**Driverless tote carrier for narrow rack aisles**

**Who needs it and why**
- Warehouse operators who store goods in footed totes. Staff now walk and climb for each one.
- They run the vehicles themselves and pay for every repair and idle hour.

**What it does**
- Follows the site's floor tape and crossing tags, takes one tote from a shelf, and carries and stores it.

**Tote and rack (given)**
- Tote: 585 × 365 mm at the rim, 377 mm high including 80 mm feet, 2.3 kg empty, 30 kg of contents.
- Two lanes run free between the feet, each from 17 to 133 mm off the tote's middle line.
- Totes stand lengthwise, with their feet flush with the shelf edge.
- Rack bays are 550 mm wide inside. The floor under the lowest shelf is free to a height of 300 mm.
- Shelf surfaces lie 330 to 1,850 mm above the floor.

**Targets**
- Turn within a 1,050 mm aisle; pass under 2,800 mm.
- 160 kg at most, unloaded, for the mezzanine floor.
- Travel at 1 m/s; lift at 0.4 m/s.
- An 8-hour shift on one charge; unattended charging from the site's 48 V chargers.
- Ramps of 4%; floor joints with steps of 4 mm.

**People and place**
- Pickers share the aisles and may step on the chassis with 900 N. ISO 3691-4 applies.
- Dry, dusty hall, 5 to 40 °C.

**Upkeep**
- The operator's own fitters do repairs with hand tools.
- A worn drive wheel is changed in 15 minutes.

**Business**
- 300 vehicles a year.
- A middle-priced machine: purchase cost matters, but not at the expense of upkeep.

## Design

## What the brief asks of the structure

The lift carries 30 kg of contents, a 2.3 kg tote and about 11 kg of carriage: 43 kg, or 420 N. I expect 130 kg for the vehicle, so about 162 kg or 1,590 N rolls loaded. The worst case is a full tote at the top of a tall, narrow machine. The 160 kg limit leaves little for ballast, so heavy things must lie low.

## Getting the tote out of the rack

**1. The chassis drives under the shelf.** A telescopic fork would reach sideways from the aisle, but it adds a drive and sliding guides to maintain, and holds the tote outside the wheels. The free 300 mm under the lowest shelf makes it unnecessary. The deck is 240 mm high and the forks lie wholly above it. The vehicle turns to face the bay, drives in, lifts and backs out. The price is a turn at every pick.

**2. Two round forks run between the feet.** They are S355 tubes, 25 × 3 mm, 220 mm apart. Each carries 158 N at 303 mm from the carriage plate: 48 N m on 1,020 mm³, or 47 MPa. They may enter 8 to 39 mm below the tote's floor. Stop pins in front and plates behind keep the tote from sliding. A sensor in each nose looks 80 mm ahead.

## Turning in the aisle

**3. Drive wheels in the middle, a caster at each corner.** The farthest corner is 461 mm from the turning centre, so the circle is 922 mm. With the drive axle at the rear casters' place, the same body would sweep about 1,510 mm.

**4. Each drive wheel is sprung on its own arm.** Six wheels on a rigid frame don't all touch. At the foot of a 4% ramp the drive wheels must drop 0.04 × 656 / 4 = 6.6 mm; the arms allow 10 mm each way. The spring gives 135 N, which with the lever of 270 / 160 and the module's own weight makes about 280 N per tyre.

| Case | Needed | Available |
|---|---|---|
| On the 4% ramp | 64 N slope + 60 N assumed drag = 124 N | 218 N tyre grip at a friction of 0.45 |
| At the ramp's foot | 92 N | 154 N tyre grip |
| Motors, rated | 124 N | 0.64 × 20 × 0.9 = 11.5 N m a wheel, 307 N together |

Grip counts the unloading caused by the pull. It governs, not the motor. A hub carrier with two 6005 bearings takes the wheel load, so the gearbox shaft carries only torque.

## Lifting to the top shelf

**5. Twin chains.** A 20 mm screw with 10 mm lead would need 3,000 rpm for 0.5 m/s and would whirl far below that over 2 m. Chains run at that speed, and fitters can replace them. Two 08B chains run over 21-tooth sprockets. The motor gives 1.27 × 25 × 0.9 / 0.0426 = 670 N against 420 N. Its brake holds 1,290 N. One 18 kN chain alone takes the drive's 1,675 N peak more than ten times over.

**6. A ladder mast of two channels.** The 60 × 40 × 3 mm S355 channels are both structure and roller track. A full tote bends them with about 125 N m. Over 2 m, with 47 cm⁴ together, the mast leans forward about 3 mm. Seven box-tube rungs stand behind the uprights, clear of the carriage. The fork tops travel from 325 to 2,200 mm; the top shelf needs about 1,960.

## Staying upright

**7. Low mass and slow driving with a raised load.** The 10 mm base plate and the battery lie at the bottom, and totes travel with the forks at 480 mm. With the load at the top, the centre of mass is an estimated 950 mm up. With casters swung inward the half-track is 138 mm: atan(138 / 950) = 8.3°, less 2.9° because the sprung wheels carry 560 N. One side therefore lifts at about 5°. A 4% cross slope and a turn at 0.3 m/s and 35°/s ask 3.4°. That margin is thin, so while the forks are above 480 mm the safety relay bars turns, save steering corrections of up to 5°/s; together with the slope these ask 2.4°.

## Working among people

**8. Scanners at both ends, beams along the deck.** From 1.18 m/s a stop at 1 m/s², after 0.12 s of reaction, takes 840 mm, inside a 1,000 mm field. In reverse, 0.3 m/s and 0.5 m/s² need 130 mm of a 250 mm field. The descending tote could crush a hand on the deck, so two beams watch each flank, and below 480 mm the forks sink at only 30 mm/s. A broken field gives a stop that clears by itself. Stop buttons and safety edges latch.

## Power and cables

A 48 V, 28.8 Ah pack holds 1,380 Wh; at an estimated 160 W that is 8.6 hours. Brass contacts at the rear meet the charger. Power electronics sit on the right tray and signals on the left. The carriage is fed by a free 1,200 mm cable loop, which needs no chain guide but swings. The lift therefore runs only while the vehicle stands or creeps.

## Making 300 a year

- **Frame, mast feet, carriage plates:** laser-cut S235, 5 to 12 mm, welded. Mating faces, and the threads that must line up, are cut after welding, when distortion is over.
- **Covers:** laser-cut and bent DC01; the deck is flat 3 mm S235. Press tools wouldn't pay at this volume.
- **Uprights, rungs, forks:** sawn stock.
- **Swing arms, chain keepers:** milled 6061.
- **Shafts, hubs, rollers, studs:** turned C45.
- **Trays:** bent 5052, left bare, which on the power tray helps shed the drives' heat.
- **Bought:** motors, gearboxes, wheels, casters, chains, sprockets, bearings, battery, drives, sensors, scanners and controls.

## Assembly and service

1. Weld and finish the frame; fit casters on chosen shims, then floor sensors, scanners and charge contacts.
2. Lower in each wheel module without its wheel, then the lift drive as one unit.
3. Build the mast with its carriage and head; bolt it down on shims until plumb.
4. Thread and tension the chains; fit trays, battery and cables.
5. Fit the drive wheels from below, then covers, guard and deck.

For a wheel change, the vehicle is raised and four screws come out. The wheel slides 35 mm outward and drops through the base plate, with all covers on. Chains are tensioned by two screws at the mast head.

## Check against the brief

| Target | Verdict |
|---|---|
| 30 kg of contents | The lift drive suffices, 670 N rated against 420 N; stability with a full tote at the top to be tested |
| Shelves 330 to 1,850 mm | The fork tops reach them, 325 to 2,200 mm, but the lowest shelf isn't cleared surely: the home sensor's bracket stays only 4 mm behind the edge, and the lower limit switch's nose reaches under it, 2 mm below the free 300 mm. A 4 mm joint under the rear casters lifts it 3 mm, so a switch without that nose is needed |
| 550 mm bay | Met: 458 mm wide |
| Lanes between the feet | To be tested: the fork noses reach 124 of 133 mm, which leaves 9 mm for steering error |
| Floor tape and tags | To be tested with the two line sensors and the crossing reader; the buyer must name the type of tag |
| 1,050 mm aisle | Met: 922 mm circle |
| 2,800 mm headroom | Met: 2,516 mm with antenna |
| 160 kg | 130 kg estimated; to be weighed |
| 1 m/s travel | Met forward with the load low, at 1.18 m/s; missed in reverse and with a raised load, at 0.3 m/s; the buyer must say whether that will do at bays and chargers |
| 0.4 m/s lift | Missed downward below 480 mm, where safety allows 30 mm/s; 0.5 m/s elsewhere. Can the buyer accept 5.2 s for those 155 mm? |
| 8 hours | 8.6 estimated with a new pack; to be tested. Aged to 80% it gives 6.9, so the draw must fall to 138 W or the pack must grow |
| 48 V unattended charging | To be tested, with the rear contacts on the site's chargers |
| 4% ramp | To be tested; the grip suffices at a friction of 0.45, also at its foot |
| 4 mm steps | Missed at a creep, where the 50 mm casters climb only 2 mm; from 0.3 m/s momentum carries them over. After a stop at a joint the controller backs off for a run-up; if joints lie at crossings, bays or chargers, where it goes slower, 100 mm casters, twice the size for twice the step, have to be worked out together with the battery's place and the tilt in point 7, at the cost of half-track |
| 900 N footstep | About 155 MPa estimated in the deck; to be tested |
| ISO 3691-4 | Missed until sensors watch the flanks in a turn; then to be tested |
| Dust, 5 to 40 °C | Sealed gearboxes; to be tested |
| Wheel in 15 minutes | To be tested |
| Repairs with hand tools | Not shown for all; pressed bearings need a press, so hubs, idlers, guide rollers and swing arms with their bushes must be stocked as complete spares |
| Cost | Not costed |

Other weak spots:
- The scanners don't see the flanks, so the vehicle turns slowly, and on the spot only at tape crossings; each bay needs one. A corner can still crush a picker against the rack, so sensors on both flanks must stop the turn; their fields, which must end short of the racks 64 mm outside the circle, have to be worked out. The model below has neither these sensors nor the 100 mm casters yet, and mustn't be released without the sensors.
- A protective stop can swing the cable loop against a standing chain. A guard between them has to be worked out; the model has none yet.
- The unladen vehicle has light front casters in reverse, hence its gentle stop.

design.py (build123d, millimetres) builds the pieces and their assembly, and ends with product, the parts list, where each made piece names the folder of its shop programs. Its other words: bodies: what moves as one, the first standing still; joins: how the copies of a body hold; joints: a tree, each at 0 in the pose drawn; stops: copies that meet at the end of a range; couples: gears, screws, belts and cables; rolls: how it runs on the floor; springs: their two ends; cables: drawn only; order: each copy with the way it comes from, and how far; show: about six seconds of the product at work; along: threaded on before the wire is fixed; carries: the load of its use; yearly: how many are made in a year; spec: the ratings, loads, sizes and flows of such a product; drives: what moves each axis; tools: tool points with their payload. Part 1 of 4:

FILE: design.py
"""Narrow-aisle tote AGV: differential drive, ladder mast, twin-chain fork lift. The front is -x, the left side -y."""

import math

from build123d import *


SIDES = LEFT, RIGHT = (-1, 1)
UP, DOWN, FORE, AFT, TO_LEFT, TO_RIGHT = (0, 0, 1), (0, 0, -1), (-1, 0, 0), (1, 0, 0), (0, -1, 0), (0, 1, 0)
OUT = {LEFT: TO_LEFT, RIGHT: TO_RIGHT}
CLEAR = {3: 3.4, 4: 4.5, 5: 5.5, 6: 6.6, 8: 9, 10: 11}  # clearance holes
PITCH, TAP_DRILL = {3: 0.5, 4: 0.7, 5: 0.8, 6: 1, 8: 1.25, 10: 1.5}, {3: 2.5, 4: 3.3, 5: 4.2, 6: 5, 8: 6.8, 10: 8.5}
BLIND = {4: 11, 5: 12, 6: 13, 8: 14}  # depths of blind threads
CLINCH_HOLE, SUNK_5 = {4: 5.4, 5: 6.4}, 11.4
PLATE, WEB = 10, 5  # the two thicknesses of frame and mast
LEAD_IN = 0.5
SHIM_T, MAST_SHIM_T = 1.5, 0.5  # the usual shims: under casters and side blocks and beside the swing arms; under the mast

# Body
HALF_L, HALF_W, CORNER_R = 395, 225, 40
GROUND, DECK_Z = 22, 240
FLOOR_Z = GROUND + PLATE  # top of the base plate
RIM, RIM_END = 4, 2  # the base plate stands proud of the shell
SKIN, COVER = 1.5, 2
DECK_T = 3  # 900 N of a foot stress it to 155 MPa, and it sags 4.3 toward cables that lie 8 below
SHELL_TOP = DECK_Z - DECK_T
STEP_X, STEP_Z, SILL_Z = 220, 310, 283
SHOULDER_Z, SHOULDER_ANGLE, SHOULDER_R = 285, 50, 8
SHOULDER_Y = HALF_W - (STEP_Z - SHOULDER_Z) * math.tan(math.radians(SHOULDER_ANGLE))
FLANGE, FLANGE_HOLE = 20, 12  # the shell's inward flanges
TOP_FLANGE_X, NOSE_FLANGE_Y = (-310, 205), 140  # they end 10 clear of the bar that forms the corners
FOOT_FLANGES_X = (-215, -90), (90, 170)  # the drive wheel comes out between them
REAR_FLANGE_Y, REAR_FLANGE_Z, REAR_LID_X = 200, 274, 355
SHELL_FEET, DRIVER_NOTCH = [(x, s * (HALF_W - 13)) for s in SIDES for x in (-195, -110, 150)], 12
SHELL_NUTS = [(x, s * (HALF_W - FLANGE_HOLE)) for s in SIDES for x in (-290, -70, 180)] + [(FLANGE_HOLE - HALF_L, s * 100) for s in SIDES]
STEP_NUTS = [(203, s * 60) for s in SIDES]
STEP_SCREWS = [(s * 78, 194) for s in SIDES]
SHELL_REAR_SCREWS = [(s * 210, z) for s in SIDES for z in (70, 180)]
REAR_SCREWS = [(s * 182, z) for s in SIDES for z in (52, 185)]
SCAN_SLOT_Y, SCAN_SLOT_Z = 170, (60, 100)
REAR_SLOT_Z, VENTS_Y, VENTS_Z = (74, 94), 137, 181
LIGHT_Z, LAMP_D, LAMP_PITCH, SIDE_LAMPS, CORNER_LAMPS = 186, 12, 16, 8, 4  # the row of lights runs on round the corner
LAMPS_X = [CORNER_R - HALF_L + k * LAMP_PITCH for k in range(SIDE_LAMPS)]
LENS_T, LENS_H, LENS_LAP = 3, 28, 15
LIGHT_BOARD, LIGHT_X, LIGHT_HOLES, LIGHT_PLUG = (160, 28), -298, [(x, y) for x in (-63, 49) for y in (-9, 9)], 73
BOARD_T, BOARD_R, SPACER_H = 1.6, 2, 8

# Welded frame
FRAME_Y, FRAME_NOSE_X, FRAME_TOP = 195, -375, 205
FRONT_WALL_X, REAR_WALL_X = 185, HALF_L - SKIN - WEB
CHEEK_Y, CHEEK_BOTTOM, CHEEK_TOP = 96, 105, 210
PAD_Y = (146, 220)
PAD_TOP = FRAME_TOP + PLATE
WHEEL_BAY_X, WHEEL_BAY_Y = 78, (102, 221)  # a drive wheel slides 35 off its axle and drops out here, with all covers on
PAD_MIDDLE, FACED_PLATE = sum(PAD_Y) / 2, 12  # pads and feet are cut from this plate, and faced after welding
MAST_ROWS_X, MAST_BOLT_Y, MAST_SHIM_W, DOWEL_D = (212, 330), 24, 44, 8
MAST_BOLTS, MAST_DOWEL = [(x, PAD_MIDDLE + e * MAST_BOLT_Y) for x in MAST_ROWS_X for e in SIDES], (MAST_ROWS_X[0], PAD_MIDDLE)
DOWEL_PRESS, DOWEL_SLIP = DOWEL_D - 0.02, DOWEL_D + 0.3

# Casters
CASTER_X, CASTER_Y, CASTER_TRAIL = 328, 163, 25
CASTER_D, CASTER_W, CASTER_H, CASTER_PLATE = 50, 24, 70, 60
CASTER_HOLES = [(x, y) for x in (-23, 23) for y in (-23, 23)]
CASTER_WELL, SEAT_L, SEAT_T, SEAT_LEG_Y = 108, 96, 6, 101
SEAT_Z = CASTER_H + SHIM_T

# Wheel modules: their own z runs outward along the axle from the robot's middle
WHEEL_D, WHEEL_W, TRACK, CORE_D, CORE_WEB = 150, 40, 330, 130, 8
AXLE_Z = WHEEL_D / 2
ARM_Y, ARM_T, ARM_HUB, ARM_EYE, LUG_R = 106, 25, 34, 17, 20
ARM_TAIL, ARM_WINDOW, ARM_SCREW_HOLE = (-12, 2), (52, 102, -22, 0, 9), 15  # the tail's underside and top, from the axle
PIVOT_X, PIVOT_Z, PIVOT_D, BUSH_D, BUSH_FLANGE = 160, 54, 16, 20, 2  # the pivot lies low and far back, so that pulling unloads the wheel little
SWING = 3.65  # 10 up and down at the wheel
PIVOT_PLAY = 0.25  # at each shim ring; the rings are chosen from 0.5 to 2.5 to suit the lugs as they are welded
LUG_Y = (ARM_Y - BUSH_FLANGE - SHIM_T - PIVOT_PLAY - PLATE, ARM_Y + ARM_T + BUSH_FLANGE + SHIM_T + PIVOT_PLAY)
PIVOT_SHIMS_Y = (LUG_Y[0] - PIVOT_PLAY - SHIM_T, ARM_Y - BUSH_FLANGE - SHIM_T, ARM_Y + ARM_T + BUSH_FLANGE)  # under the circlip, and on each side of the arm
SPRING_X, SPRING_Y = -110, ARM_Y + ARM_T / 2
SPRING_OD, SPRING_WIRE, SPRING_COILS, SPRING_FITTED, SPRING_FREE = 28, 2.8, 9, 61, 92  # 4.35 N/mm
SWING_ROOM, LOCK_NUT_H = 18, 5  # the arm's travel each way at the spring
SERVO, SERVO_PILOT, SERVO_SHAFT, SERVO_PCD = 60, 50, 14, 70  # the 60 mm servo flange
SERVO_HOLES = [(SERVO_PCD / 2 * math.cos(a), SERVO_PCD / 2 * math.sin(a)) for a in (math.radians(45 + 90 * k) for k in range(4))]
WHEEL_RATIO, MOTOR_Y, WHEEL_MOTOR_X, WHEEL_MOTOR_L = 20, 44, 55, 120
CARRIER_Y, AXLE_Y, HUB_BEARINGS_Y = 126, 112, (132, 151)
WHEEL_SCREWS = [(21 * math.cos(a), 21 * math.sin(a)) for a in (math.radians(45 + 90 * k) for k in range(4))]
WHEEL_KEY, WHEEL_KEY_DEPTH, WHEEL_KEYWAY_TO, WHEEL_KEY_Y = (5, 20), 3, 9.3, 128  # DIN 6885

# Mast
MAST_X, MAST_HALF, MAST_TOP = 266, 192, 2500
CHANNEL_D, CHANNEL_W, CHANNEL_T = 60, 40, 3
MAST_FRONT, MAST_BACK = MAST_X - CHANNEL_D / 2, MAST_X + CHANNEL_D / 2
FOOT_TOP, FOOT_T, HEAD_Z = PAD_TOP + PLATE, PLATE - MAST_SHIM_T, MAST_TOP - PLATE
RUNGS, RUNG_Z, RUNG_PITCH, RUNG_BACK = 7, 495, 300, 360
RUNG_HALF = MAST_HALF - 1  # the guard passes over the lowest rung and bears on the uprights alone
RUNG_H, RUNG_W, RUNG_T, RUNG_R, VENT = 45, 20, 1.5, 3, 4
STOP_RUNG, STOP_NUT_WAY, LEAD_CLIPS_Y, LEAD_CLIP_H = 3, 36, (45, 110), 3.5  # the fourth rung carries a stop button, 1395 above the floor
GUARD_Z, GUARD_SCREWS_Z, GUARD_BACK = (313, 518), (330, 400, 470), RUNG_BACK + 4
SLOTS, SLOT_W, SLOT_H, SLOT_Z, SLOT_PITCH = 6, 280, 19, 331, 25
SLOTS_TOP, GRILLE_T = SLOT_Z + (SLOTS - 1) * SLOT_PITCH + SLOT_H / 2, 6
HEAD_X, HEAD_SCREWS_Z, HEAD_LUG_H, HANGER_Y, TENSION_Y = (216, 326), (2445, 2472), 60, 38, 55
BUFFER_Y, BUFFER_D, BUFFER_H = 143, 30, 25
UPPER_SWITCH, UPPER_D, SWITCH_TAB_X, ANTENNA, TAKE_UP = (114, 2440), 18, 236, (300, 156), 13
JUNCTION_X, JUNCTION_Z, JUNCTION_SCREWS = 322, 1315, [(0, -38), (0, 38)]
DUCT, DUCT_L, DUCT_Y, DUCT_Z, TAPE = (12, 16, 1), 900, 161, (330, 1410), 0.5
TRUNK_X, TRUNK_CLAMPS_Y = 198, (-76, 20)

# Chains: 08B-1 to ISO 606
CHAIN_PITCH, CHAIN_ROLLER, CHAIN_INNER, CHAIN_PLATE_H, CHAIN_PLATE_T = 12.7, 8.51, 7.8, 11.8, 1.6
CHAIN_PIN, CHAIN_PIN_L = 4.45, 17
TEETH, LINKS, TOOTH_W = 21, 378, 7.2
CHAIN_X, CHAIN_Y = 271, 77.5
PITCH_R = CHAIN_PITCH / 2 / math.sin(math.pi / TEETH)
CHAIN_SPAN = CHAIN_PITCH * (LINKS - TEETH) / 2
SHAFT_Z, SHAFT_D, SHAFT_HALF = 160, 20, 141
IDLER_Z, IDLER_AXLE_D = SHAFT_Z + CHAIN_SPAN, 25
LIFT_KEY_W, LIFT_KEY_DEPTH, LIFT_KEYS = 6, 3.5, [(0, 50), (-67, 25), (67, 25)]  # DIN 6885: place and length
UNIT_BOLTS = [(-45, 0), (45, 0)]  # UCFL204
LIFT_RATIO, LIFT_BOX, LIFT_BOX_HALF, LIFT_MOTOR_X, LIFT_MOTOR_L = 25, 80, 38, 106, 150
HOOD_HALF, HOOD_Y, HOOD_BOTTOM, HOOD_SLOT, HOOD_SCREWS = 59, 49, 132, (17, 23), (-46, 46)
TORQUE_SCREWS, TORQUE_FEET = [(-28, -28), (28, -28)], [(CHAIN_X + x, 66) for x in (-22, 22)]

# Carriage: its own z is 0 at the top of the forks, where the tote's floor lies
FORK_Z, FORK_LOW, FORK_HIGH = 1070, 325, 2200
FORK_Y, FORK_D, FORK_WALL, FORK_X, NOSE_L = 110, 25, 3, (-377, 262), 18
NOSE_SCREW_X, TOTE_SENSOR_X, TOTE_SENSOR_SCREWS, FORK_CABLE_X, FORK_CABLE_HOLE = 10, -250, (-6, 6), -222, 9
STOP_PIN_D, STOP_PIN_L, STOP_PIN_DEPTH = 5, 14, 8
TIP_D, TIP_L, TIP_BORE, TIP_THREAD, TIP_SUNK = 8, 48, 8.5, 8, 2  # a sensor looks ahead out of each nose
BACK_STOP_X, BACK_STOP_H = 187, 30  # a tote that lies against it clears the home sensor's bracket by 5
CAR_X, CAR_T, CAR_HALF, CAR_BOTTOM = 208, 6, 146, -30
CAR_BACK = CAR_X + CAR_T
CAR_LOW, CAR_TOP = FOOT_TOP + BUFFER_H - FORK_LOW, HEAD_Z - BUFFER_H - FORK_HIGH  # the cheeks meet the buffers
ROLLER_D, ROLLER_Y, SIDE_ROLLER_D = 51, 160, 30  # 3 of play in the channel, whose width and squareness take up to 1.8
ROLLER_SHIFT = (CHANNEL_D - 2 * CHANNEL_T - ROLLER_D) / 2  # the load presses the upper rollers forward and the lower ones back
ROLLERS = [(MAST_X + ROLLER_SHIFT, -40), (MAST_X - ROLLER_SHIFT, 240)]
BLOCK, BLOCK_X, BLOCK_Z, BLOCK_SCREWS = (20, 34, 30), 264, (60, 180), (-9, 9)
SIDE_GAP = 1  # each block stands on a shim
BLOCK_Y = CAR_HALF + SHIM_T
SIDE_ROLLER_Y = MAST_HALF - CHANNEL_T - SIDE_ROLLER_D / 2 - SIDE_GAP
ANCHOR_LINK, ANCHOR_SEATS, ANCHOR_REACH = 76, 3, 18  # the anchor's middle tooth gap takes this chain joint, counted from the drive sprocket
ANCHOR_PLAY = 0.5  # of a roller in its laser-cut seat; the carriage's weight keeps it on the upper flank
ANCHOR_Z = SHAFT_Z + CHAIN_PITCH * ANCHOR_LINK - FORK_Z
KEEPER, KEEPER_GAP, KEEPER_DEPTH, KEEPER_SCREWS = (44, 40, 25), CHAIN_PIN_L + 1, 21, (-14.5, 14.5)
LOOP_FIXED, LOOP_MOVING = (328, 164), (246, 40)  # the legs of the hanging cable
CABLE_ARM_Z, CAR_BOX_Z, CAR_NOTCH_Y, CAR_NOTCH_Z = 35, 135, 92, 175
READER_KNEE, READER_TILT, READER_PAD, READER_ALONG, READER_T = (262, 168), 45, 44, 24, 3  # the reader looks up at the label under the tote's rim from 118 away

# Tote
TOTE_X, TOTE_FLOOR, TOTE_MOUTH, TOTE_H, TOTE_WALL, TOTE_RIM = -95, (555, 335), (575, 355), 297, 3, 5
TOTE_FOOT, TOTE_FEET_X = (44, 34, 80), (-255, -85, 85, 255)

# Fittings at the mast's foot
LIMIT_Z, LIMIT_SCREWS, LIMIT_BLOCK = 294, (-20, 20), (56, 22, 28)
VANE_Y, OVERRUN = LIMIT_BLOCK[0] / 2 + 4, 12  # the buffers give 8 at the most
VANE_Z = (-40, -10)  # over a shelf the forks may enter 8 to 39 below the tote's floor
HOME_X, HOME_Y, HOME_TOP, HOME_LEAD_Z, HOME_SCREWS = 199, -135, 307, 251, [(-122, 268), (-107, 268)]
BEAM, BEAM_Y, BEAM_Z = (26, 34, 40), 207, 259  # a sensor behind each end of the step looks along the deck's flank
BEAM_WINDOW, BEAM_WINDOW_Y, BEAM_SCREWS = (24, 8), -7, [(6, -10), (6, 10)]  # from the sensor's middle, outward and up; its beams lie 11 and 27 above the deck

# Electrics
BATTERY, BATTERY_X = (260, 196, 170), -174
BATTERY_PINS = [(BATTERY_X + e * (BATTERY[0] + DOWEL_D + 3) / 2, s * 86) for e in SIDES for s in SIDES]
STRAP_X, STRAP_W, STRAP_T, BATTERY_PAD, BATTERY_PAD_Y = -215, 35, 3, (30, 30, 7), 78
STRAP_TOP, STRAP_INNER, STRAP_FOOT = FLOOR_Z + BATTERY[2] + BATTERY_PAD[2], BATTERY[1] / 2 + 1.5, 124
STRAP_SCREWS = [(STRAP_X + x, s * 114) for s in SIDES for x in (-9, 9)]
TRAY_X, TRAY_Y, TRAY_Z, TRAY_T, TRAY_LEG = (-340, 178), 106, 166, 3, 34
TRAY_SCREWS = [(x, 142) for x in (-320, -140, 125)]
DRIVE, DRIVES_X, UNIT_Y = (118, 78, 26), (-127, -5, 117), 150
CONVERTER, CONTROLLER, RELAY, BUZZER = (96, 70, 24), (100, 80, 34), (116, 76, 23), (46, 30, 16)
FRONT_UNIT_X, RELAY_X, IO_X, BUZZER_X = -289, -125.5, 22, 145
EAR = 5  # from a unit's end to its screw
IO_BOARD, IO_HOLES = (180, 78), [(x, y) for x in (-85, 0, 85) for y in (-34, 34)]
IO_PLUGS = {  # name: pins and place on the board
    "supply": (2, -73, 31), "controller": (4, -57, 31), "drives": (4, -38, 31), "front line": (4, -19, 31), "rear line": (4, 19, 31), "reader": (4, 38, 31), "mast": (8, 62, 31),
    "relay": (6, -70, -31), "left light": (2, -53, -31), "right light": (2, -37, -31), "buzzer": (2, -21, -31), "limit": (3, 24, -31), "home": (3, 44, -31)}
LINE_SENSOR, LINE_X, LINE_SCREW_Y, LINE_SOCKET_Y = (24, 150, 18), (-326, 345), 83, -60
READER, READER_AT = (40, 60, 20), (218, -40)
SCANNER, SCANNERS_X, SCANNER_SCREWS, SCANNER_SOCKET = (80, 80, 95), (-351, 355), (-30, 30), (-15, 20)
SCAN_Z, SCAN_PLANE, SCANNER_WAY = 84, 67, 48  # both hang head down and scan 67 from their foot
SHELF_Z = SCAN_Z + SCAN_PLANE
RESISTOR, RESISTOR_AT = (110, 40, 20), (-200, 160)
PRECHARGE, PRECHARGE_AT = (64, 30, 20), (118, -166)
SHORTING, SHORTING_AT = (64, 36, 30), (120, 168)
EDGES_L, EDGE_D, EDGE_SLOT_Y, EDGE_SLOT_L = (370, 448), 6, (60, -94), 30
FUSE, TERMINALS, BULKHEAD_UNIT_Y, BULKHEAD_UNIT_Z = (72, 36, 24), (72, 42, 26), 78, 144
CONTACTOR, CONTACTOR_AT = (68, 50, 44), (150, 130)
RECESS_D, PANEL_HOLE, PANEL_BODY = 27, 22.5, 30  # the body's controls lie sunk behind the skin, so that the safety edges stand out furthest
CONSOLE, CONSOLE_Z, CONTROLS = (300, 64), 264, {"socket": -129, "release": -92, "reset": -55, "main": 118}
STOP_WELL, STOP_WELL_AT = (96, 92), (94, 172)  # the front stop button; its well takes a palm or the toe of a shoe
SWITCH_BLOCK, LUG_L, LUG_BARREL = (44, 44, 30), 24, 7
CHARGE_BLOCK, CHARGE_Z, CHARGE_Y, CHARGE_WINDOW = (130, 50, 8), 190, 28, (48, 20)
CHARGE_SCREWS = [(x, y) for x in (-56, 56) for y in (-15, 15)]
CAR_BOX, LABEL_READER, JUNCTION = (114, 30, 22), (66, 34, 24), (86, 38, 31)
SOCKET_H, JUNCTION_SOCKET_Z = 6, 23
PLUG_W, PLUG_Z, PLUG_L = 14, 16, 16  # an angled plug: its body, the height of its cable, and the reach of its boot
CONTACTOR_POLES, JUNCTION_SOCKETS = {"in": (-13, 16), "out": (13, 16), "coil": (0, 34)}, {"trunk": (-1, 14), "limit": (1, 14)}
RELAY_LEADS = (("front scanner", "front stop", "supply", "left drive", "right drive", "right beam"), ("front edge", "lift drive", "shorting", "coil", "precharge", "status"),
               ("rear edge", "rear scanner", "mast stop", "reset", "release", "left beam"))
TERMINAL_LEADS = (("contactor out", "precharge", "contactor in"), ("switched", "converter", "minus"), ("lift", "right", "left"))
SOCKETS = {  # where the keyed sockets stand on the top of each unit, and the way that an angled plug looks
    "drive": {"power": (-36, -27, TO_LEFT), "motor": (-12, -27, TO_LEFT), "encoder": (12, -27, TO_LEFT), "resistor": (36, -27), "bus in": (-20, 22, FORE), "safe": (0, 22, TO_LEFT), "bus out": (20, 22, AFT)},
    "converter": {"in": (20, -22), "out": (0, -22), "safety": (-20, -22)},
    "controller": {"bus": (-24, 26), "radio": (24, 26)},
    "relay": {name: (17 * (k - 2.5), 26 * (1 - row)) for row, names in enumerate(RELAY_LEADS) for k, name in enumerate(names)},
    "precharge": {"in": (10, 0), "coil": (-10, 0)},
    "shorting": {"drive": (-15, 0), "motor": (0, 0), "coil": (15, 0)},
    "buzzer": {"in": (0, 8)},
    "resistor": {"in": (-20, -8)},
    "fuse": {"in": (14, 0), "out": (-14, 0)},
    "terminals": {name: (18 * (row - 1), 14 * (1 - k)) for row, names in enumerate(TERMINAL_LEADS) for k, name in enumerate(names)},
    "carriage box": {"right tip": (36, 0), "loop": (18, 0), "reader": (0, 0), "tote": (-18, 0), "left tip": (-36, 0)},
    "label reader": {"in": (0, 0)},
}

# Turned pieces: steps of (diameter, from, to) along their own z; grooves of (diameter, from, width)
BEARINGS = {6005: (25, 32, 47, 12), 6004: (20, 27, 42, 12), 6201: (12, 18.4, 32, 10), 6200: (10, 16.4, 30, 9)}  # bore, inner ring, outside, width
CARRIER_OUT, CARRIER_IN, CARRIER_GROOVE = [(49.97, 0, 5), (84, 5, 13), (58, 13, 41)], [(41, 0, 6), (47, 6, 41)], (49.5, 37, 1.85)
AXLE_OUT, AXLE_IN, AXLE_GROOVE = [(25.01, 0, 51), (31, 51, 58), (56, 58, 65), (27.96, 65, 68)], [(SERVO_SHAFT, 0, 32), (20, 32, 68)], (23.9, 18.7, 1.3)
SPACER_OUT, SPACER_IN = [(31, 0, 7)], [(25.2, 0, 7)]
PIN_OUT, PIN_GROOVE = [(PIVOT_D - 0.04, 0, 59), (22, 59, 63)], (15.2, 3.4, 1.1)
CAP_OUT, CAP_IN = [(20, 0, SPRING_FITTED - SWING_ROOM), (SPRING_OD, SPRING_FITTED - SWING_ROOM, SPRING_FITTED - SWING_ROOM + 4)], [(10.5, 0, SPRING_FITTED - SWING_ROOM + 4)]
SHAFT_OUT = [(SHAFT_D - 0.02, -SHAFT_HALF, SHAFT_HALF)]
IDLER_SEAT = CHAIN_Y - BEARINGS[6004][3] / 2
IDLER_END = IDLER_SEAT + BEARINGS[6004][3] - 0.3  # the washers clamp the inner rings
IDLER_OUT = [(20, -IDLER_END, -IDLER_SEAT), (IDLER_AXLE_D, -IDLER_SEAT, IDLER_SEAT), (20, IDLER_SEAT, IDLER_END)]
STUD_SEAT, STUD_THREAD, TOMMY_HOLE, CONTACT_THREAD = 12, 12.4, (5, 6), 23
STUD_OUT, STUD_GROOVE = [(10, -18, -3), (STUD_SEAT - 0.04, -3, 0), (17, 0, 17), (12, 17, 31)], (11.5, 27, 1.1)
ROLLER_OUT, ROLLER_IN, ROLLER_GROOVE = [(ROLLER_D, 0, 17)], [(27, 0, 3), (31.98, 3, 17)], (33.7, 13, 1.3)
NOSE_SPIGOT, NOSE_D, NOSE_TIP = (18.6, 25), 28, 16
CONTACT_OUT = [(8, 0, 26), (28, 26, 32.5)]  # its face lies level with the rear cover


def block(x0, x1, y0, y1, z0, z1, mode=Mode.ADD):
    """A box between two corners."""
    with Locations(((x0 + x1) / 2, (y0 + y1) / 2, (z0 + z1) / 2)):
        Box(abs(x1 - x0), abs(y1 - y0), abs(z1 - z0), mode=mode)


def boss(d, length, starts, way=(0, 0, 1), mode=Mode.ADD):
    """Cylinders that run from each start along way."""
    with Locations(*[Plane(Vector(*start), z_dir=way) for start in starts]):
        Cylinder(d / 2, length, align=(Align.CENTER, Align.CENTER, Align.MIN), mode=mode)


def bore(d, length, starts, way=(0, 0, 1)):
    boss(d, length, starts, way, Mode.SUBTRACT)


def holes(d, places):
    """Round holes in a sketch."""
    with Locations(*places):
        Circle(d / 2, mode=Mode.SUBTRACT)


def panel(x0, x1, y0, y1, r=0, mode=Mode.ADD):
    """A rectangle between two corners in a sketch."""
    with Locations(((x0 + x1) / 2, (y0 + y1) / 2)):
        RectangleRounded(abs(x1 - x0), abs(y1 - y0), r, mode=mode) if r else Rectangle(abs(x1 - x0), abs(y1 - y0), mode=mode)


def window(x0, x1, y0, y1, r=0):
    panel(x0, x1, y0, y1, r, Mode.SUBTRACT)


def countersunk(places):
    """Holes for M5 screws to ISO 10642 that come from below z = 0."""
    with Locations(*[Plane((x, y, 0), z_dir=(0, 0, -1)) for x, y in places]):
        CounterSinkHole(CLEAR[5] / 2, SUNK_5 / 2, counter_sink_angle=90)


def bent(plane, corners, thickness, radii):
    """The section of a bent sheet: one face runs through the corners, the other lies to their right; radii are inside the bends."""
    points = [Vector(*c) for c in corners]
    ways = [(b - a).normalized() for a, b in zip(points, points[1:])]
    faces = []
    for depth in (0, thickness):
        right = [Vector(w.Y, -w.X) * depth for w in ways]
        start = here = points[0] + right[0]
        edges = []
        for k, radius in enumerate(radii):
            a, b = ways[k], ways[k + 1]
            half = math.acos(a.dot(b)) / 2
            r = radius + (thickness - depth if a.cross(b).Z < 0 else depth)
            corner = points[k + 1] + (right[k] + right[k + 1]) / (1 + a.dot(b))
            into, crown, out = corner - a * r * math.tan(half), corner + (b - a).normalized() * r * (1 / math.cos(half) - 1), corner + b * r * math.tan(half)
            edges += [Edge.make_line(here, into), Edge.make_three_point_arc(into, crown, out)]
            here = out
        faces.append((start, points[-1] + right[-1], [*edges, Edge.make_line(here, points[-1] + right[-1])]))
    (a0, a1, first), (b0, b1, second) = faces
    return plane * Face(Wire([*first, Edge.make_line(a1, b1), *second, Edge.make_line(b0, a0)]))


def contour(steps, inside=False, edge=LEAD_IN):
    """The (radius, z) corners along turned steps, with a chamfer on each edge that stands out."""
    out = -1 if inside else 1
    points = []
    for k, (d, z0, z1) in enumerate(steps):
        free = lambda j: not 0 <= j < len(steps) or out * (d - steps[j][0]) > 3 * edge
        r = d / 2
        points += [(r - out * edge, z0), (r, z0 + edge)] if free(k - 1) else [(r, z0)]
        points += [(r, z1 - edge), (r - out * edge, z1)] if free(k + 1) else [(r, z1)]
    return points


def half_section(points):
    """The face that a revolve about z takes."""
    return Face(Wire.make_polygon([(r, 0, z) for r, z in points]))


def turned(outside, inside=None, edge=LEAD_IN):
    hollow = contour(inside, True, edge) if inside else [(0, outside[0][1]), (0, outside[-1][2])]
    return half_section(contour(outside, False, edge) + hollow[::-1])


def groove(size, to):
    """The section of a circlip groove, open toward the diameter to."""
    d, z, width = size
    return half_section([(d / 2, z), (to / 2, z), (to / 2, z + width), (d / 2, z + width)])


def blind_thread(size, starts, way=(0, 0, 1)):
    """The tap drill runs three pitches deeper than the thread."""
    bore(size, BLIND[size], starts, way)
    bore(TAP_DRILL[size], BLIND[size] + 3 * PITCH[size], starts, way)


def ears(size):
    """Where the two screws of a bought unit stand."""
    return [(s * (size[0] / 2 - EAR), 0) for s in SIDES]


# Screws of the bought units, where they meet frame and trays
POWER_NUTS = [(at + x, UNIT_Y) for at, size in [(FRONT_UNIT_X, CONVERTER), *((at, DRIVE) for at in DRIVES_X)] for x, _ in ears(size)]
SIGNAL_NUTS = [(at + x, -UNIT_Y) for at, size in ((FRONT_UNIT_X, CONTROLLER), (RELAY_X, RELAY), (BUZZER_X, BUZZER)) for x, _ in ears(size)]
IO_SPACERS = [(IO_X + x, y - UNIT_Y + 4) for x, y in IO_HOLES]
FLOOR_SCREWS = [(x, s * LINE_SCREW_Y) for x in LINE_X for s in SIDES] + [(READER_AT[0], READER_AT[1] + s * (READER[1] / 2 + 8)) for s in SIDES]
FLOOR_SCREWS += [(x + ear, y) for size, (x, y) in ((RESISTOR, RESISTOR_AT), (PRECHARGE, PRECHARGE_AT), (SHORTING, SHORTING_AT)) for ear, _ in ears(size)]
BULKHEAD_SCREWS = [(s * BULKHEAD_UNIT_Y, BULKHEAD_UNIT_Z + z) for s in SIDES for z, _ in ears(FUSE)]
CONTACTOR_SCREWS = [(CONTACTOR_AT[0] + y, CONTACTOR_AT[1]) for y, _ in ears(CONTACTOR)]


# ---------------------------------------------------------------- frame: one weldment


def make_base_plate():
    half_l, half_w = HALF_L + RIM_END, HALF_W + RIM
    with BuildPart() as plate:
        with BuildSketch() as outline:
            Rectangle(2 * half_l, 2 * half_w)
            fillet(outline.vertices().group_by(Axis.X)[0], CORNER_R + RIM)
            fillet(outline.vertices().group_by(Axis.X)[-1], WEB)
            holes(CASTER_WELL, [(e * CASTER_X, s * CASTER_Y) for e in SIDES for s in SIDES])
            for s in SIDES:
                window(-WHEEL_BAY_X, WHEEL_BAY_X, *(s * y for y in WHEEL_BAY_Y), 8)
            window(BATTERY_X - 100, BATTERY_X + 100, -65, 65, 20)  # lightening under the battery
            for x in LINE_X:
                window(x - LINE_SENSOR[0] / 2 - 1, x + LINE_SENSOR[0] / 2 + 1, -LINE_SENSOR[1] / 2 - 1, LINE_SENSOR[1] / 2 + 1, 2)
            x, y = READER_AT
            window(x - READER[0] / 2 - 1, x + READER[0] / 2 + 1, y - READER[1] / 2 - 1, y + READER[1] / 2 + 1, 2)
            for e, y in zip(SIDES, EDGE_SLOT_Y):
                window(e * (half_l - EDGE_SLOT_L), e * (half_l + PLATE), y - PLATE / 2, y + PLATE / 2, 4)  # way for the safety edge's lead
            holes(10, [(SPRING_X, s * SPRING_Y) for s in SIDES])  # M10
            holes(DOWEL_PRESS, BATTERY_PINS)
            holes(5, STRAP_SCREWS + SHELL_FEET)  # M5
            holes(4, FLOOR_SCREWS)  # M4
        extrude(amount=PLATE)
        countersunk(TORQUE_FEET)
    return plate.part


def make_side_frame():
    arch_x, arch_z = CASTER_X - SEAT_L / 2, SEAT_Z + SEAT_T
    with BuildPart() as frame:
        with BuildSketch():
            panel(FRAME_NOSE_X, REAR_WALL_X, FLOOR_Z, FRAME_TOP)
            for e in SIDES:
                window(e * arch_x, e * HALF_L, 0, arch_z)  # the casters swing through here
            with Locations((0, AXLE_Z / 2)):
                SlotCenterToCenter(AXLE_Z, 2 * WHEEL_BAY_X + 4, rotation=90, mode=Mode.SUBTRACT)  # the drive wheel passes
            for x0, x1 in ((-255, -190), (-170, -105), (205, 262)):
                window(x0, x1, 58, 122, 15)
            for x0, x1 in ((-205, -90), (90, 165)):
                window(x0, x1, 166, 186, 9)
            holes(26, [(PIVOT_X, PIVOT_Z)])  # the pivot pin passes
            holes(28, [(CHAIN_X + x, SHAFT_Z) for x, _ in UNIT_BOLTS])  # the driver reaches the bearing screws
            window(LIGHT_X + LIGHT_PLUG - 8, LIGHT_X + LIGHT_PLUG + 8, LIGHT_Z - 9, LIGHT_Z + 9, 4)  # the light board's plug passes
            holes(CLEAR[5], TRAY_SCREWS)
            holes(3, [(LIGHT_X + x, LIGHT_Z + y) for x, y in LIGHT_HOLES])  # M3
        extrude(amount=WEB)
    return frame.part


def make_front_bulkhead():
    with BuildPart() as wall:
        with BuildSketch():
            panel(-FRAME_Y, FRAME_Y, FLOOR_Z, FRAME_TOP)
            window(-55, 55, 118, FRAME_TOP + 20, 10)  # the lift motor passes
            window(-90, 90, 42, 107, 12)  # a wheel motor backs into this to leave its gearbox
            for s in SIDES:
                window(s * 120, s * 178, 55, 140, 12)
                window(s * 116, s * 160, 166, 194, 10)
            holes(5, STEP_SCREWS)  # M5
            holes(4, BULKHEAD_SCREWS)  # M4
        extrude(amount=WEB)
    return wall.part


def charge_window():
    """The charge contacts stay clear of steel."""
    y, z = CHARGE_WINDOW
    window(-y, y, CHARGE_Z - z, CHARGE_Z + z, 8)


def make_rear_bulkhead():
    with BuildPart() as wall:
        with BuildSketch():
            panel(-PAD_Y[1], PAD_Y[1], FLOOR_Z, FRAME_TOP)
            panel(-CHARGE_BLOCK[0] / 2 - 5, CHARGE_BLOCK[0] / 2 + 5, FRAME_TOP - 20, CHARGE_Z + 35, 10)
            charge_window()
            window(-SCANNER_WAY, SCANNER_WAY, SHELF_Z - SCANNER[2] - 2, SHELF_Z + WEB)  # the scanner slides in under its shelf
            window(-SCAN_SLOT_Y, SCAN_SLOT_Y, *REAR_SLOT_Z, 8)
            for s in SIDES:
                window(s * (VENTS_Y - 22), s * (VENTS_Y + 22), VENTS_Z - 15, VENTS_Z + 15, 8)
            holes(5, SHELL_REAR_SCREWS + REAR_SCREWS + [(x, CHARGE_Z + y) for x, y in CHARGE_SCREWS])  # M5
            holes(4, CONTACTOR_SCREWS)  # M4
        extrude(amount=WEB)
    return wall.part


def make_nose_bar():  # ties the side frames and carries the front scanner
    with BuildPart() as bar:
        with BuildSketch():
            panel(-9, 9, -FRAME_Y, FRAME_Y)
            panel(-22, 22, -SCANNER[1] / 2 - 2, SCANNER[1] / 2 + 2, 6)
            holes(CLEAR[5], [(0, y) for y in SCANNER_SCREWS])
        extrude(amount=WEB)
    return bar.part


def make_scanner_shelf():  # carries the rear scanner
    with BuildPart() as shelf:
        with BuildSketch() as outline:
            panel(-18, REAR_WALL_X + WEB - SCANNERS_X[1], 0.2 - SCANNER_WAY, SCANNER_WAY - 0.2)
            fillet(outline.vertices().group_by(Axis.X)[0], 6)
            holes(CLEAR[5], [(0, y) for y in SCANNER_SCREWS])
        extrude(amount=WEB)
    return shelf.part


def make_bearing_cheek():
    with BuildPart() as cheek:
        with BuildSketch():
            panel(FRONT_WALL_X + WEB, REAR_WALL_X, CHEEK_BOTTOM, CHEEK_TOP)
            with Locations((CHAIN_X, SHAFT_Z + 40)):
                SlotCenterToCenter(80, SHAFT_D + 8, rotation=90, mode=Mode.SUBTRACT)  # the shaft drops in from above
            window(338, 374, 122, 188, 10)
            holes(10, [(CHAIN_X + x, SHAFT_Z) for x, _ in UNIT_BOLTS])  # M10
        extrude(amount=PLATE)
        blind_thread(4, [(CHAIN_X + x, CHEEK_TOP, PLATE / 2) for x in HOOD_SCREWS], (0, -1, 0))
    return cheek.part


def make_mast_pad(thickness=PLATE):  # both are faced in one plane on the welded frame
    with BuildPart() as pad:
        with BuildSketch():
            panel(FRONT_WALL_X, REAR_WALL_X + WEB, *PAD_Y, 3)
            holes(10, MAST_BOLTS)  # M10
            holes(DOWEL_PRESS, [MAST_DOWEL])
        extrude(amount=thickness)
    return pad.part


def make_mast_shim():  # chosen from 0.2 to 1 in steps of 0.05 to set the mast plumb; it slides in from outside past the slackened screws
    length = PAD_Y[1] - PAD_Y[0]
    with BuildPart() as shim:
        with BuildSketch():
            RectangleRounded(MAST_SHIM_W, length, 3)
            with Locations((0, MAST_BOLT_Y - length / 2)):
                SlotCenterToCenter(length, CLEAR[10], rotation=90, mode=Mode.SUBTRACT)
        extrude(amount=MAST_SHIM_T)
    return shim.part


def make_pivot_lug():
    with BuildPart() as lug:
        with BuildSketch():
            Circle(LUG_R)
            panel(-LUG_R, LUG_R, FLOOR_Z - PIVOT_Z, 0)
            holes(PIVOT_D, [(0, 0)])
        extrude(amount=PLATE)
    return lug.part


def make_caster_seat():
    top, inner, outer = SEAT_Z + SEAT_T, SEAT_LEG_Y - CASTER_Y, FRAME_Y + WEB - CASTER_Y
    with BuildPart() as seat:
        extrude(bent(Plane.YZ, [(inner, FLOOR_Z), (inner, top), (outer, top)], SEAT_T, [SEAT_T]), SEAT_L / 2, both=True)
        bore(6, SEAT_T, [(x, y, SEAT_Z) for x, y in CASTER_HOLES])  # M6
    return seat.part


def make_caster_shim():  # chosen from 0.5 to 2.5 in steps of 0.1, so that all four casters bear and the mast's pads lie level
    with BuildPart() as shim:
        with BuildSketch():
            RectangleRounded(CASTER_PLATE, CASTER_PLATE, 6)
            holes(CLEAR[6], CASTER_HOLES)
        extrude(amount=SHIM_T)
    return shim.part


# ---------------------------------------------------------------- wheel modules


def make_swing_arm():
    tail, drop = SPRING_X - 18, PIVOT_Z - AXLE_Z
    with BuildPart() as arm:
        with BuildSketch() as outline:
            lower, upper = ([(PIVOT_X + ARM_EYE, drop + e * ARM_EYE), (PIVOT_X - ARM_EYE, drop + e * ARM_EYE), (40, e * ARM_HUB), (-40, e * ARM_HUB), (-88, y), (tail, y)] for e, y in zip(SIDES, ARM_TAIL))
            Polygon(*upper, *reversed(lower), align=None)
            fillet(outline.vertices().filter_by_position(Axis.X, tail + 1, PIVOT_X), 15)
            fillet(outline.vertices().group_by(Axis.X)[-1], 15)
            fillet(outline.vertices().group_by(Axis.X)[0], 4)
            window(*ARM_WINDOW)
            holes(SERVO_PILOT, [(0, 0)])
            holes(BUSH_D, [(PIVOT_X, drop)])
            holes(CLEAR[5], SERVO_HOLES)
        extrude(amount=ARM_T)
        chamfer([e for e in arm.edges().filter_by(GeomType.CIRCLE) if e.is_closed and e.radius > CLEAR[5]], LEAD_IN)
        bore(ARM_SCREW_HOLE, ARM_TAIL[1] - ARM_TAIL[0], [(SPRING_X, ARM_TAIL[0], ARM_T / 2)], (0, 1, 0))  # the spring screw passes
    return arm.part


def make_hub_carrier():
    with BuildPart() as carrier:
        revolve(turned(CARRIER_OUT, CARRIER_IN))
        revolve(groove(CARRIER_GROOVE, CARRIER_IN[0][0]), mode=Mode.SUBTRACT)
        bore(CLEAR[5], CARRIER_OUT[1][2], SERVO_HOLES)
    return carrier.part


def make_wheel_axle():
    with BuildPart() as axle:
        revolve(turned(AXLE_OUT, AXLE_IN))
        revolve(groove(AXLE_GROOVE, AXLE_OUT[1][0]), mode=Mode.SUBTRACT)
        block(0, WHEEL_KEYWAY_TO, -WHEEL_KEY[0] / 2, WHEEL_KEY[0] / 2, 0, AXLE_IN[0][2], Mode.SUBTRACT)  # keyway
        _, z0, z1 = AXLE_OUT[2]
        bore(6, z1 - z0, [(x, y, z0) for x, y in WHEEL_SCREWS])  # M6
    return axle.part


def make_bearing_spacer():
    with BuildPart() as spacer:
        revolve(turned(SPACER_OUT, SPACER_IN))
    return spacer.part


def make_pivot_pin():
    with BuildPart() as pin:
        revolve(turned(PIN_OUT))
        revolve(groove(PIN_GROOVE, PIN_OUT[1][0]), mode=Mode.SUBTRACT)
    return pin.part


def make_spring():
    with BuildPart() as spring:
        boss(SPRING_OD, SPRING_FITTED, [(0, 0)])
        bore(SPRING_OD - 2 * SPRING_WIRE, SPRING_FITTED, [(0, 0)])
    return spring.part


def make_spring_cap():  # its sleeve is the arm's upper stop
    with BuildPart() as cap:
        revolve(turned(CAP_OUT, CAP_IN))
    return cap.part


# ---------------------------------------------------------------- lift drive


def make_lift_shaft():
    with BuildPart() as shaft:
        revolve(turned(SHAFT_OUT, edge=1))
        with BuildSketch(Plane.YZ.offset(SHAFT_D / 2)):
            for z, length in LIFT_KEYS:
                with Locations((0, z)):
                    SlotOverall(length, LIFT_KEY_W, rotation=90)
        extrude(amount=-LIFT_KEY_DEPTH, mode=Mode.SUBTRACT)
    return shaft.part


def make_torque_arm():
    top = SHAFT_Z - 18
    with BuildPart() as arm:
        extrude(bent(Plane.YZ, [(LIFT_BOX_HALF + 42, FLOOR_Z), (LIFT_BOX_HALF, FLOOR_Z), (LIFT_BOX_HALF, top)], WEB, [WEB]), LIFT_BOX / 2, both=True)
        bore(CLEAR[6], WEB, [(x, LIFT_BOX_HALF, SHAFT_Z + z) for x, z in TORQUE_SCREWS], (0, 1, 0))
        bore(5, WEB, [(x - CHAIN_X, y, FLOOR_Z) for x, y in TORQUE_FEET])  # M5
    return arm.part


def make_sprocket_hood():  # keeps fingers and cables from where the chain runs onto its sprocket
    top, wall_to = CHEEK_TOP + SKIN, CHEEK_Y - 1
    with BuildPart() as hood:
        section = [(-HOOD_HALF, HOOD_BOTTOM), (-HOOD_HALF, top), (HOOD_HALF, top), (HOOD_HALF, HOOD_BOTTOM)]
        extrude(bent(Plane.XZ.offset(-HOOD_Y), section, SKIN, [SKIN, SKIN]), wall_to - HOOD_Y, dir=(0, 1, 0))
        block(4 - HOOD_HALF, HOOD_HALF - 4, wall_to, CHEEK_Y + PLATE + 2, CHEEK_TOP, top)
        with BuildSketch(Plane.XY.offset(CHEEK_TOP)), Locations(*[(e * PITCH_R, CHAIN_Y) for e in SIDES]):
            RectangleRounded(*HOOD_SLOT, 2)
        extrude(amount=SKIN, mode=Mode.SUBTRACT)
        bore(CLEAR[4], SKIN, [(x, CHEEK_Y + PLATE / 2, CHEEK_TOP) for x in HOOD_SCREWS])
    return hood.part


def make_idler_axle():
    with BuildPart() as axle:
        revolve(turned(IDLER_OUT))
        for s in SIDES:
            blind_thread(8, [(0, 0, s * IDLER_END)], (0, 0, -s))
        bore(8, IDLER_AXLE_D, [(0, -IDLER_AXLE_D / 2, s * TENSION_Y) for s in SIDES], (0, 1, 0))  # M8 for the tension screws
    return axle.part


# ---------------------------------------------------------------- mast


def make_upright():
    with BuildPart() as upright:
        with BuildSketch():
            panel(-CHANNEL_D / 2, CHANNEL_D / 2, 0, CHANNEL_W)
            window(CHANNEL_T - CHANNEL_D / 2, CHANNEL_D / 2 - CHANNEL_T, CHANNEL_T, CHANNEL_W)  # the rollers' track
        extrude(amount=HEAD_Z - FOOT_TOP)
        bore(CLEAR[5], CHANNEL_T, [(0, 0, z - FOOT_TOP) for z in GUARD_SCREWS_Z], (0, 1, 0))
        bore(CLEAR[6], CHANNEL_T, [(0, 0, z - FOOT_TOP) for z in HEAD_SCREWS_Z], (0, 1, 0))
    return upright.part


def make_guard_strip():  # gives the guard's screws their thread inside the upright
    with BuildPart() as strip:
        with BuildSketch():
            panel(-6, 6, GUARD_SCREWS_Z[0] - 12, GUARD_SCREWS_Z[-1] + 12)
            holes(5, [(0, z) for z in GUARD_SCREWS_Z])  # M5
        extrude(amount=WEB)
    return strip.part

def rung_section():
    with BuildSketch() as section:
        RectangleRounded(RUNG_W, RUNG_H, RUNG_R)
        RectangleRounded(RUNG_W - 2 * RUNG_T, RUNG_H - 2 * RUNG_T, RUNG_R - RUNG_T, mode=Mode.SUBTRACT)
    return section.sketch


def make_rung():
    half = RUNG_HALF - RUNG_W / 2
    with BuildPart() as rung:
        extrude(rung_section(), RUNG_HALF, both=True)
        split(bisect_by=Plane((0, 0, half), z_dir=(1, 0, -1)))
        split(bisect_by=Plane((0, 0, -half), z_dir=(1, 0, 1)))
        bore(VENT, RUNG_T, [(0, -RUNG_H / 2, 0)], (0, 1, 0))  # lets the air out in welding
    return rung.part


def make_stop_rung():  # the stop button sits in its rear wall, and its nut goes in through the front one
    with BuildPart() as rung:
        add(make_rung())
        bore(PANEL_HOLE, RUNG_T, [(RUNG_W / 2, 0, 0)], FORE)
        bore(STOP_NUT_WAY, RUNG_T, [(-RUNG_W / 2, 0, 0)], AFT)
    return rung.part


def make_rung_stub():
    with BuildPart() as stub:
        extrude(rung_section(), RUNG_BACK - MAST_BACK)
        split(bisect_by=Plane((0, 0, RUNG_BACK - MAST_BACK - RUNG_W / 2), z_dir=(1, 0, -1)))
    return stub.part


def make_mast_foot(thickness=FOOT_T):  # its top is z = 0; both are faced below, square to the rollers' tracks, on the welded mast
    with BuildPart() as foot:
        with BuildSketch() as outline:
            panel(198, 370, *PAD_Y)
            panel(MAST_X - 22, MAST_X + 22, BUFFER_Y - 19, PAD_Y[0])  # carries the lower buffer
            fillet(outline.vertices(), 5)
            holes(CLEAR[10], MAST_BOLTS)
            holes(DOWEL_SLIP, [MAST_DOWEL])
            holes(6, [(MAST_X, BUFFER_Y)])  # M6
        extrude(amount=-thickness)
    return foot.part


def make_left_mast_foot(thickness=FOOT_T):
    with BuildPart() as foot:
        mirror(make_mast_foot(thickness), Plane.XZ)
    return foot.part


def make_foot_gusset():
    with BuildPart() as gusset:
        with BuildSketch():
            Polygon((8, 0), (68, 0), (68, 10), (10, 70), (0, 70), (0, 8), align=None)
        extrude(amount=WEB)
    return gusset.part


def make_junction_tab():
    with BuildPart() as tab:
        with BuildSketch():
            panel(MAST_BACK - JUNCTION_X, 19, -48, 48)
            holes(4, JUNCTION_SCREWS)  # M4
        extrude(amount=WEB)
    return tab.part


def make_head_plate():
    with BuildPart() as head:
        with BuildSketch():
            panel(*HEAD_X, -MAST_HALF - 2 * WEB, MAST_HALF + 2 * WEB, 8)
            holes(CLEAR[8], [(CHAIN_X, s * TENSION_Y) for s in SIDES])
            holes(6, [(MAST_X, s * BUFFER_Y) for s in SIDES])  # M6
            holes(12, [ANTENNA])  # M12 x 1
        extrude(amount=PLATE)
    return head.part


def make_head_lug():
    with BuildPart() as lug:
        with BuildSketch() as outline:
            panel(-CHANNEL_D / 2, CHANNEL_D / 2, -HEAD_LUG_H, 0)
            fillet(outline.vertices().group_by(Axis.Y)[0], 8)
            holes(CLEAR[6], [(0, z - HEAD_Z) for z in HEAD_SCREWS_Z])
        extrude(amount=WEB)
    return lug.part


def make_idler_hanger():
    with BuildPart() as hanger:
        with BuildSketch() as outline:
            panel(-28, 28, -90, 0)
            fillet(outline.vertices().group_by(Axis.Y)[0], 6)
            with Locations((0, IDLER_Z - HEAD_Z + TAKE_UP - 30)):
                SlotCenterToCenter(60, IDLER_AXLE_D + 0.4, rotation=90, mode=Mode.SUBTRACT)  # it takes up one pitch; then two links come out
        extrude(amount=WEB)
    return hanger.part


def make_switch_tab():
    y, z = UPPER_SWITCH
    with BuildPart() as tab:
        with BuildSketch() as outline:
            panel(y - UPPER_D, y + UPPER_D, z - UPPER_D, HEAD_Z)
            fillet(outline.vertices().group_by(Axis.Y)[0], 6)
            holes(UPPER_D, [UPPER_SWITCH])  # M18 x 1
        extrude(amount=WEB)
    return tab.part


def make_cable_duct():
    w, h, wall = DUCT
    with BuildPart() as duct:
        with BuildSketch():
            Rectangle(w, h)
            Rectangle(w - 2 * wall, h - 2 * wall, mode=Mode.SUBTRACT)
        extrude(amount=DUCT_L)
    return duct.part


# ---------------------------------------------------------------- carriage


def make_carriage_plate():
    with BuildPart() as plate:
        with BuildSketch():
            panel(-CAR_HALF, CAR_HALF, CAR_BOTTOM, CAR_TOP)
            window(-VANE_Y, VANE_Y, CAR_BOTTOM - 10, LIMIT_Z + LIMIT_BLOCK[1] / 2 + OVERRUN - FORK_LOW, 4)  # comes down over the lower limit switch
            window(-CAR_NOTCH_Y, CAR_NOTCH_Y, CAR_NOTCH_Z, CAR_TOP + 20, 15)  # the label reader looks through
            holes(FORK_D + 0.4, [(s * FORK_Y, -FORK_D / 2) for s in SIDES])
            holes(6, [(s * CHAIN_Y + y, ANCHOR_Z) for s in SIDES for y in KEEPER_SCREWS])
            holes(4, [(y, CAR_BOX_Z) for y, _ in ears(CAR_BOX)])  # M4
        extrude(amount=CAR_T)
    return plate.part


def make_carriage_cheek():
    with BuildPart() as cheek:
        with BuildSketch() as outline:
            Polygon((CAR_BACK, CAR_BOTTOM), (230, CAR_BOTTOM), (244, CAR_LOW), (290, CAR_LOW), (290, CAR_TOP), (CAR_BACK, CAR_TOP), align=None)
            fillet(outline.vertices().filter_by_position(Axis.X, CAR_BACK + 1, 300), 6)
            holes(STUD_SEAT, ROLLERS)
            holes(CLEAR[6], [(BLOCK_X, z + k) for z in BLOCK_Z for k in BLOCK_SCREWS])
        extrude(amount=CAR_T)
    return cheek.part


def make_fork_gusset():
    with BuildPart() as gusset:
        with BuildSketch():
            Polygon((0, 0), (44, 0), (44, 8), (8, 100), (0, 100), align=None)
        extrude(amount=CAR_T)
    return gusset.part


def make_back_stop():  # stands on a fork, behind the tote
    with BuildPart() as stop:
        with BuildSketch() as outline:
            panel(BACK_STOP_X, CAR_X, 0, BACK_STOP_H)
            fillet(outline.vertices().group_by(Axis.X)[0].sort_by(Axis.Y)[-1], 4)
        extrude(amount=CAR_T)
    return stop.part


def reader_seat():
    """The back of the bracket's slanted pad, at the middle of its window."""
    return Plane((READER_KNEE[0], 0, READER_KNEE[1]), x_dir=TO_RIGHT, z_dir=DOWN).location * Rot(-READER_TILT, 0, 0) * Pos(0, READER_ALONG, READER_T)


def make_reader_bracket():
    (x, z), tilt = READER_KNEE, math.radians(READER_TILT)
    section = [(CAR_BACK, z), (x, z), (x + READER_PAD * math.cos(tilt), z + READER_PAD * math.sin(tilt))]
    with BuildPart() as bracket:
        extrude(bent(Plane.XZ, section, READER_T, [READER_T]), LABEL_READER[0] / 2 + 2, both=True)
        with BuildSketch(Plane(reader_seat())):
            RectangleRounded(32, 20, 4)
            with Locations(*ears(LABEL_READER)):
                Circle(2)  # M4
        extrude(amount=-READER_T, mode=Mode.SUBTRACT)
    return bracket.part


def make_cable_arm():
    with BuildPart() as arm:
        with BuildSketch() as outline:
            panel(CAR_BACK - LOOP_MOVING[0], 12, -12, 12)
            fillet(outline.vertices().group_by(Axis.X)[-1], 8)
            holes(12, [(0, 0)])  # M12 x 1.5
        extrude(amount=CAR_T)
    return arm.part


def make_home_flag():
    with BuildPart() as flag:
        with BuildSketch() as outline:
            panel(-16, 0, -8, 8)
            fillet(outline.vertices().group_by(Axis.X)[0], 3)
        extrude(amount=CAR_T)
    return flag.part


def make_limit_vane():  # passes the side of the lower limit switch over the last 20 of the stroke
    with BuildPart() as vane:
        with BuildSketch() as outline:
            panel(STEP_X - LIMIT_BLOCK[2], CAR_X, *VANE_Z)
            fillet(outline.vertices().group_by(Axis.X)[0], 3)
        extrude(amount=CAR_T)
    return vane.part


def make_fork():
    with BuildPart() as fork:
        with BuildSketch():
            Circle(FORK_D / 2)
            Circle(FORK_D / 2 - FORK_WALL, mode=Mode.SUBTRACT)
        extrude(amount=FORK_X[1] - FORK_X[0])
        bore(CLEAR[4], FORK_D / 2, [(0, 0, NOSE_SCREW_X)], (0, -1, 0))
        bore(3, FORK_D / 2, [(0, 0, TOTE_SENSOR_X + x - FORK_X[0]) for x in TOTE_SENSOR_SCREWS], (1, 0, 0))  # M3
        bore(FORK_CABLE_HOLE, FORK_D / 2, [(0, 0, FORK_CABLE_X - FORK_X[0])], (1, 0, 0))  # the tote sensor's lead enters
    return fork.part


def nose_contour():
    """The cone leads the fork in between the tote's feet."""
    d, length = NOSE_SPIGOT
    return [(d / 2 - 1, -length), (d / 2, 1 - length), (d / 2, 0), (NOSE_D / 2 - LEAD_IN, 0), (NOSE_D / 2, LEAD_IN), (NOSE_D / 2, NOSE_L / 2), (NOSE_TIP / 2, NOSE_L)]


def make_fork_nose():
    with BuildPart() as nose:
        revolve(half_section([(0, -NOSE_SPIGOT[1]), *nose_contour(), (0, NOSE_L)]))
        bore(TIP_D, TIP_THREAD, [(0, 0, -NOSE_SPIGOT[1])])  # M8 x 1 for the tip sensor
        bore(TIP_BORE, NOSE_L + NOSE_SPIGOT[1] - TIP_THREAD, [(0, 0, NOSE_L)], DOWN)
        bore(4, NOSE_SPIGOT[0] / 2, [(0, -NOSE_SPIGOT[0] / 2, -NOSE_SCREW_X)], (0, 1, 0))  # M4
        bore(STOP_PIN_D - 0.02, NOSE_D / 2, [(0, NOSE_D / 2, NOSE_L / 4)], (0, -1, 0))  # for the pin that keeps the tote from sliding off
    return nose.part


def make_roller_stud():  # M10 at the short end
    with BuildPart() as stud:
        revolve(turned(STUD_OUT))
        revolve(groove(STUD_GROOVE, STUD_OUT[2][0]), mode=Mode.SUBTRACT)
        bore(TOMMY_HOLE[0], STUD_OUT[2][0], [(-STUD_OUT[2][0] / 2, 0, TOMMY_HOLE[1])], (1, 0, 0))  # a bar holds it while its nut is tightened
    return stud.part


def make_guide_roller():
    with BuildPart() as roller:
        revolve(turned(ROLLER_OUT, ROLLER_IN))
        revolve(groove(ROLLER_GROOVE, ROLLER_IN[0][0]), mode=Mode.SUBTRACT)
    return roller.part


def make_side_block():
    thick, reach, high = BLOCK
    with BuildPart() as part:
        block(-thick / 2, thick / 2, 0, reach, -high / 2, high / 2)
        bore(10, thick, [(-thick / 2, SIDE_ROLLER_Y - BLOCK_Y, 0)], (1, 0, 0))  # M10
        blind_thread(6, [(0, 0, z) for z in BLOCK_SCREWS], (0, 1, 0))
    return part.part


def make_block_shim():  # chosen from 0.5 to 2.5 to set the side rollers' gap; it slides in under the slackened block
    thick, _, high = BLOCK
    with BuildPart() as shim:
        with BuildSketch():
            Rectangle(thick, high + 2)
            with Locations(*[(thick / 2, z) for z in BLOCK_SCREWS]):
                SlotCenterToCenter(thick, CLEAR[6], mode=Mode.SUBTRACT)
        extrude(amount=SHIM_T)
    return shim.part


def make_chain_anchor():  # a comb whose teeth stand between the chain's rollers
    seat, seat_x = CHAIN_ROLLER + ANCHOR_PLAY, CHAIN_X - PITCH_R - CAR_BACK
    half = (ANCHOR_SEATS + 1) * CHAIN_PITCH / 2 - seat / 2
    with BuildPart() as anchor:
        with BuildSketch():
            panel(0, ANCHOR_REACH, -half, half)
            with Locations((seat_x + 5, 0)), GridLocations(0, CHAIN_PITCH, 1, ANCHOR_SEATS):
                SlotCenterToCenter(10, seat, mode=Mode.SUBTRACT)
        extrude(amount=CAR_T)
    return anchor.part


def make_chain_keeper():  # holds the chain in the comb
    long, wide, high = KEEPER
    with BuildPart() as keeper:
        block(-long / 2, long / 2, -wide / 2, wide / 2, 0, high)
        block(-long / 2, long / 2, -KEEPER_GAP / 2, KEEPER_GAP / 2, 0, KEEPER_DEPTH, Mode.SUBTRACT)
        blind_thread(5, [(0, y) for y in KEEPER_SCREWS])
    return keeper.part
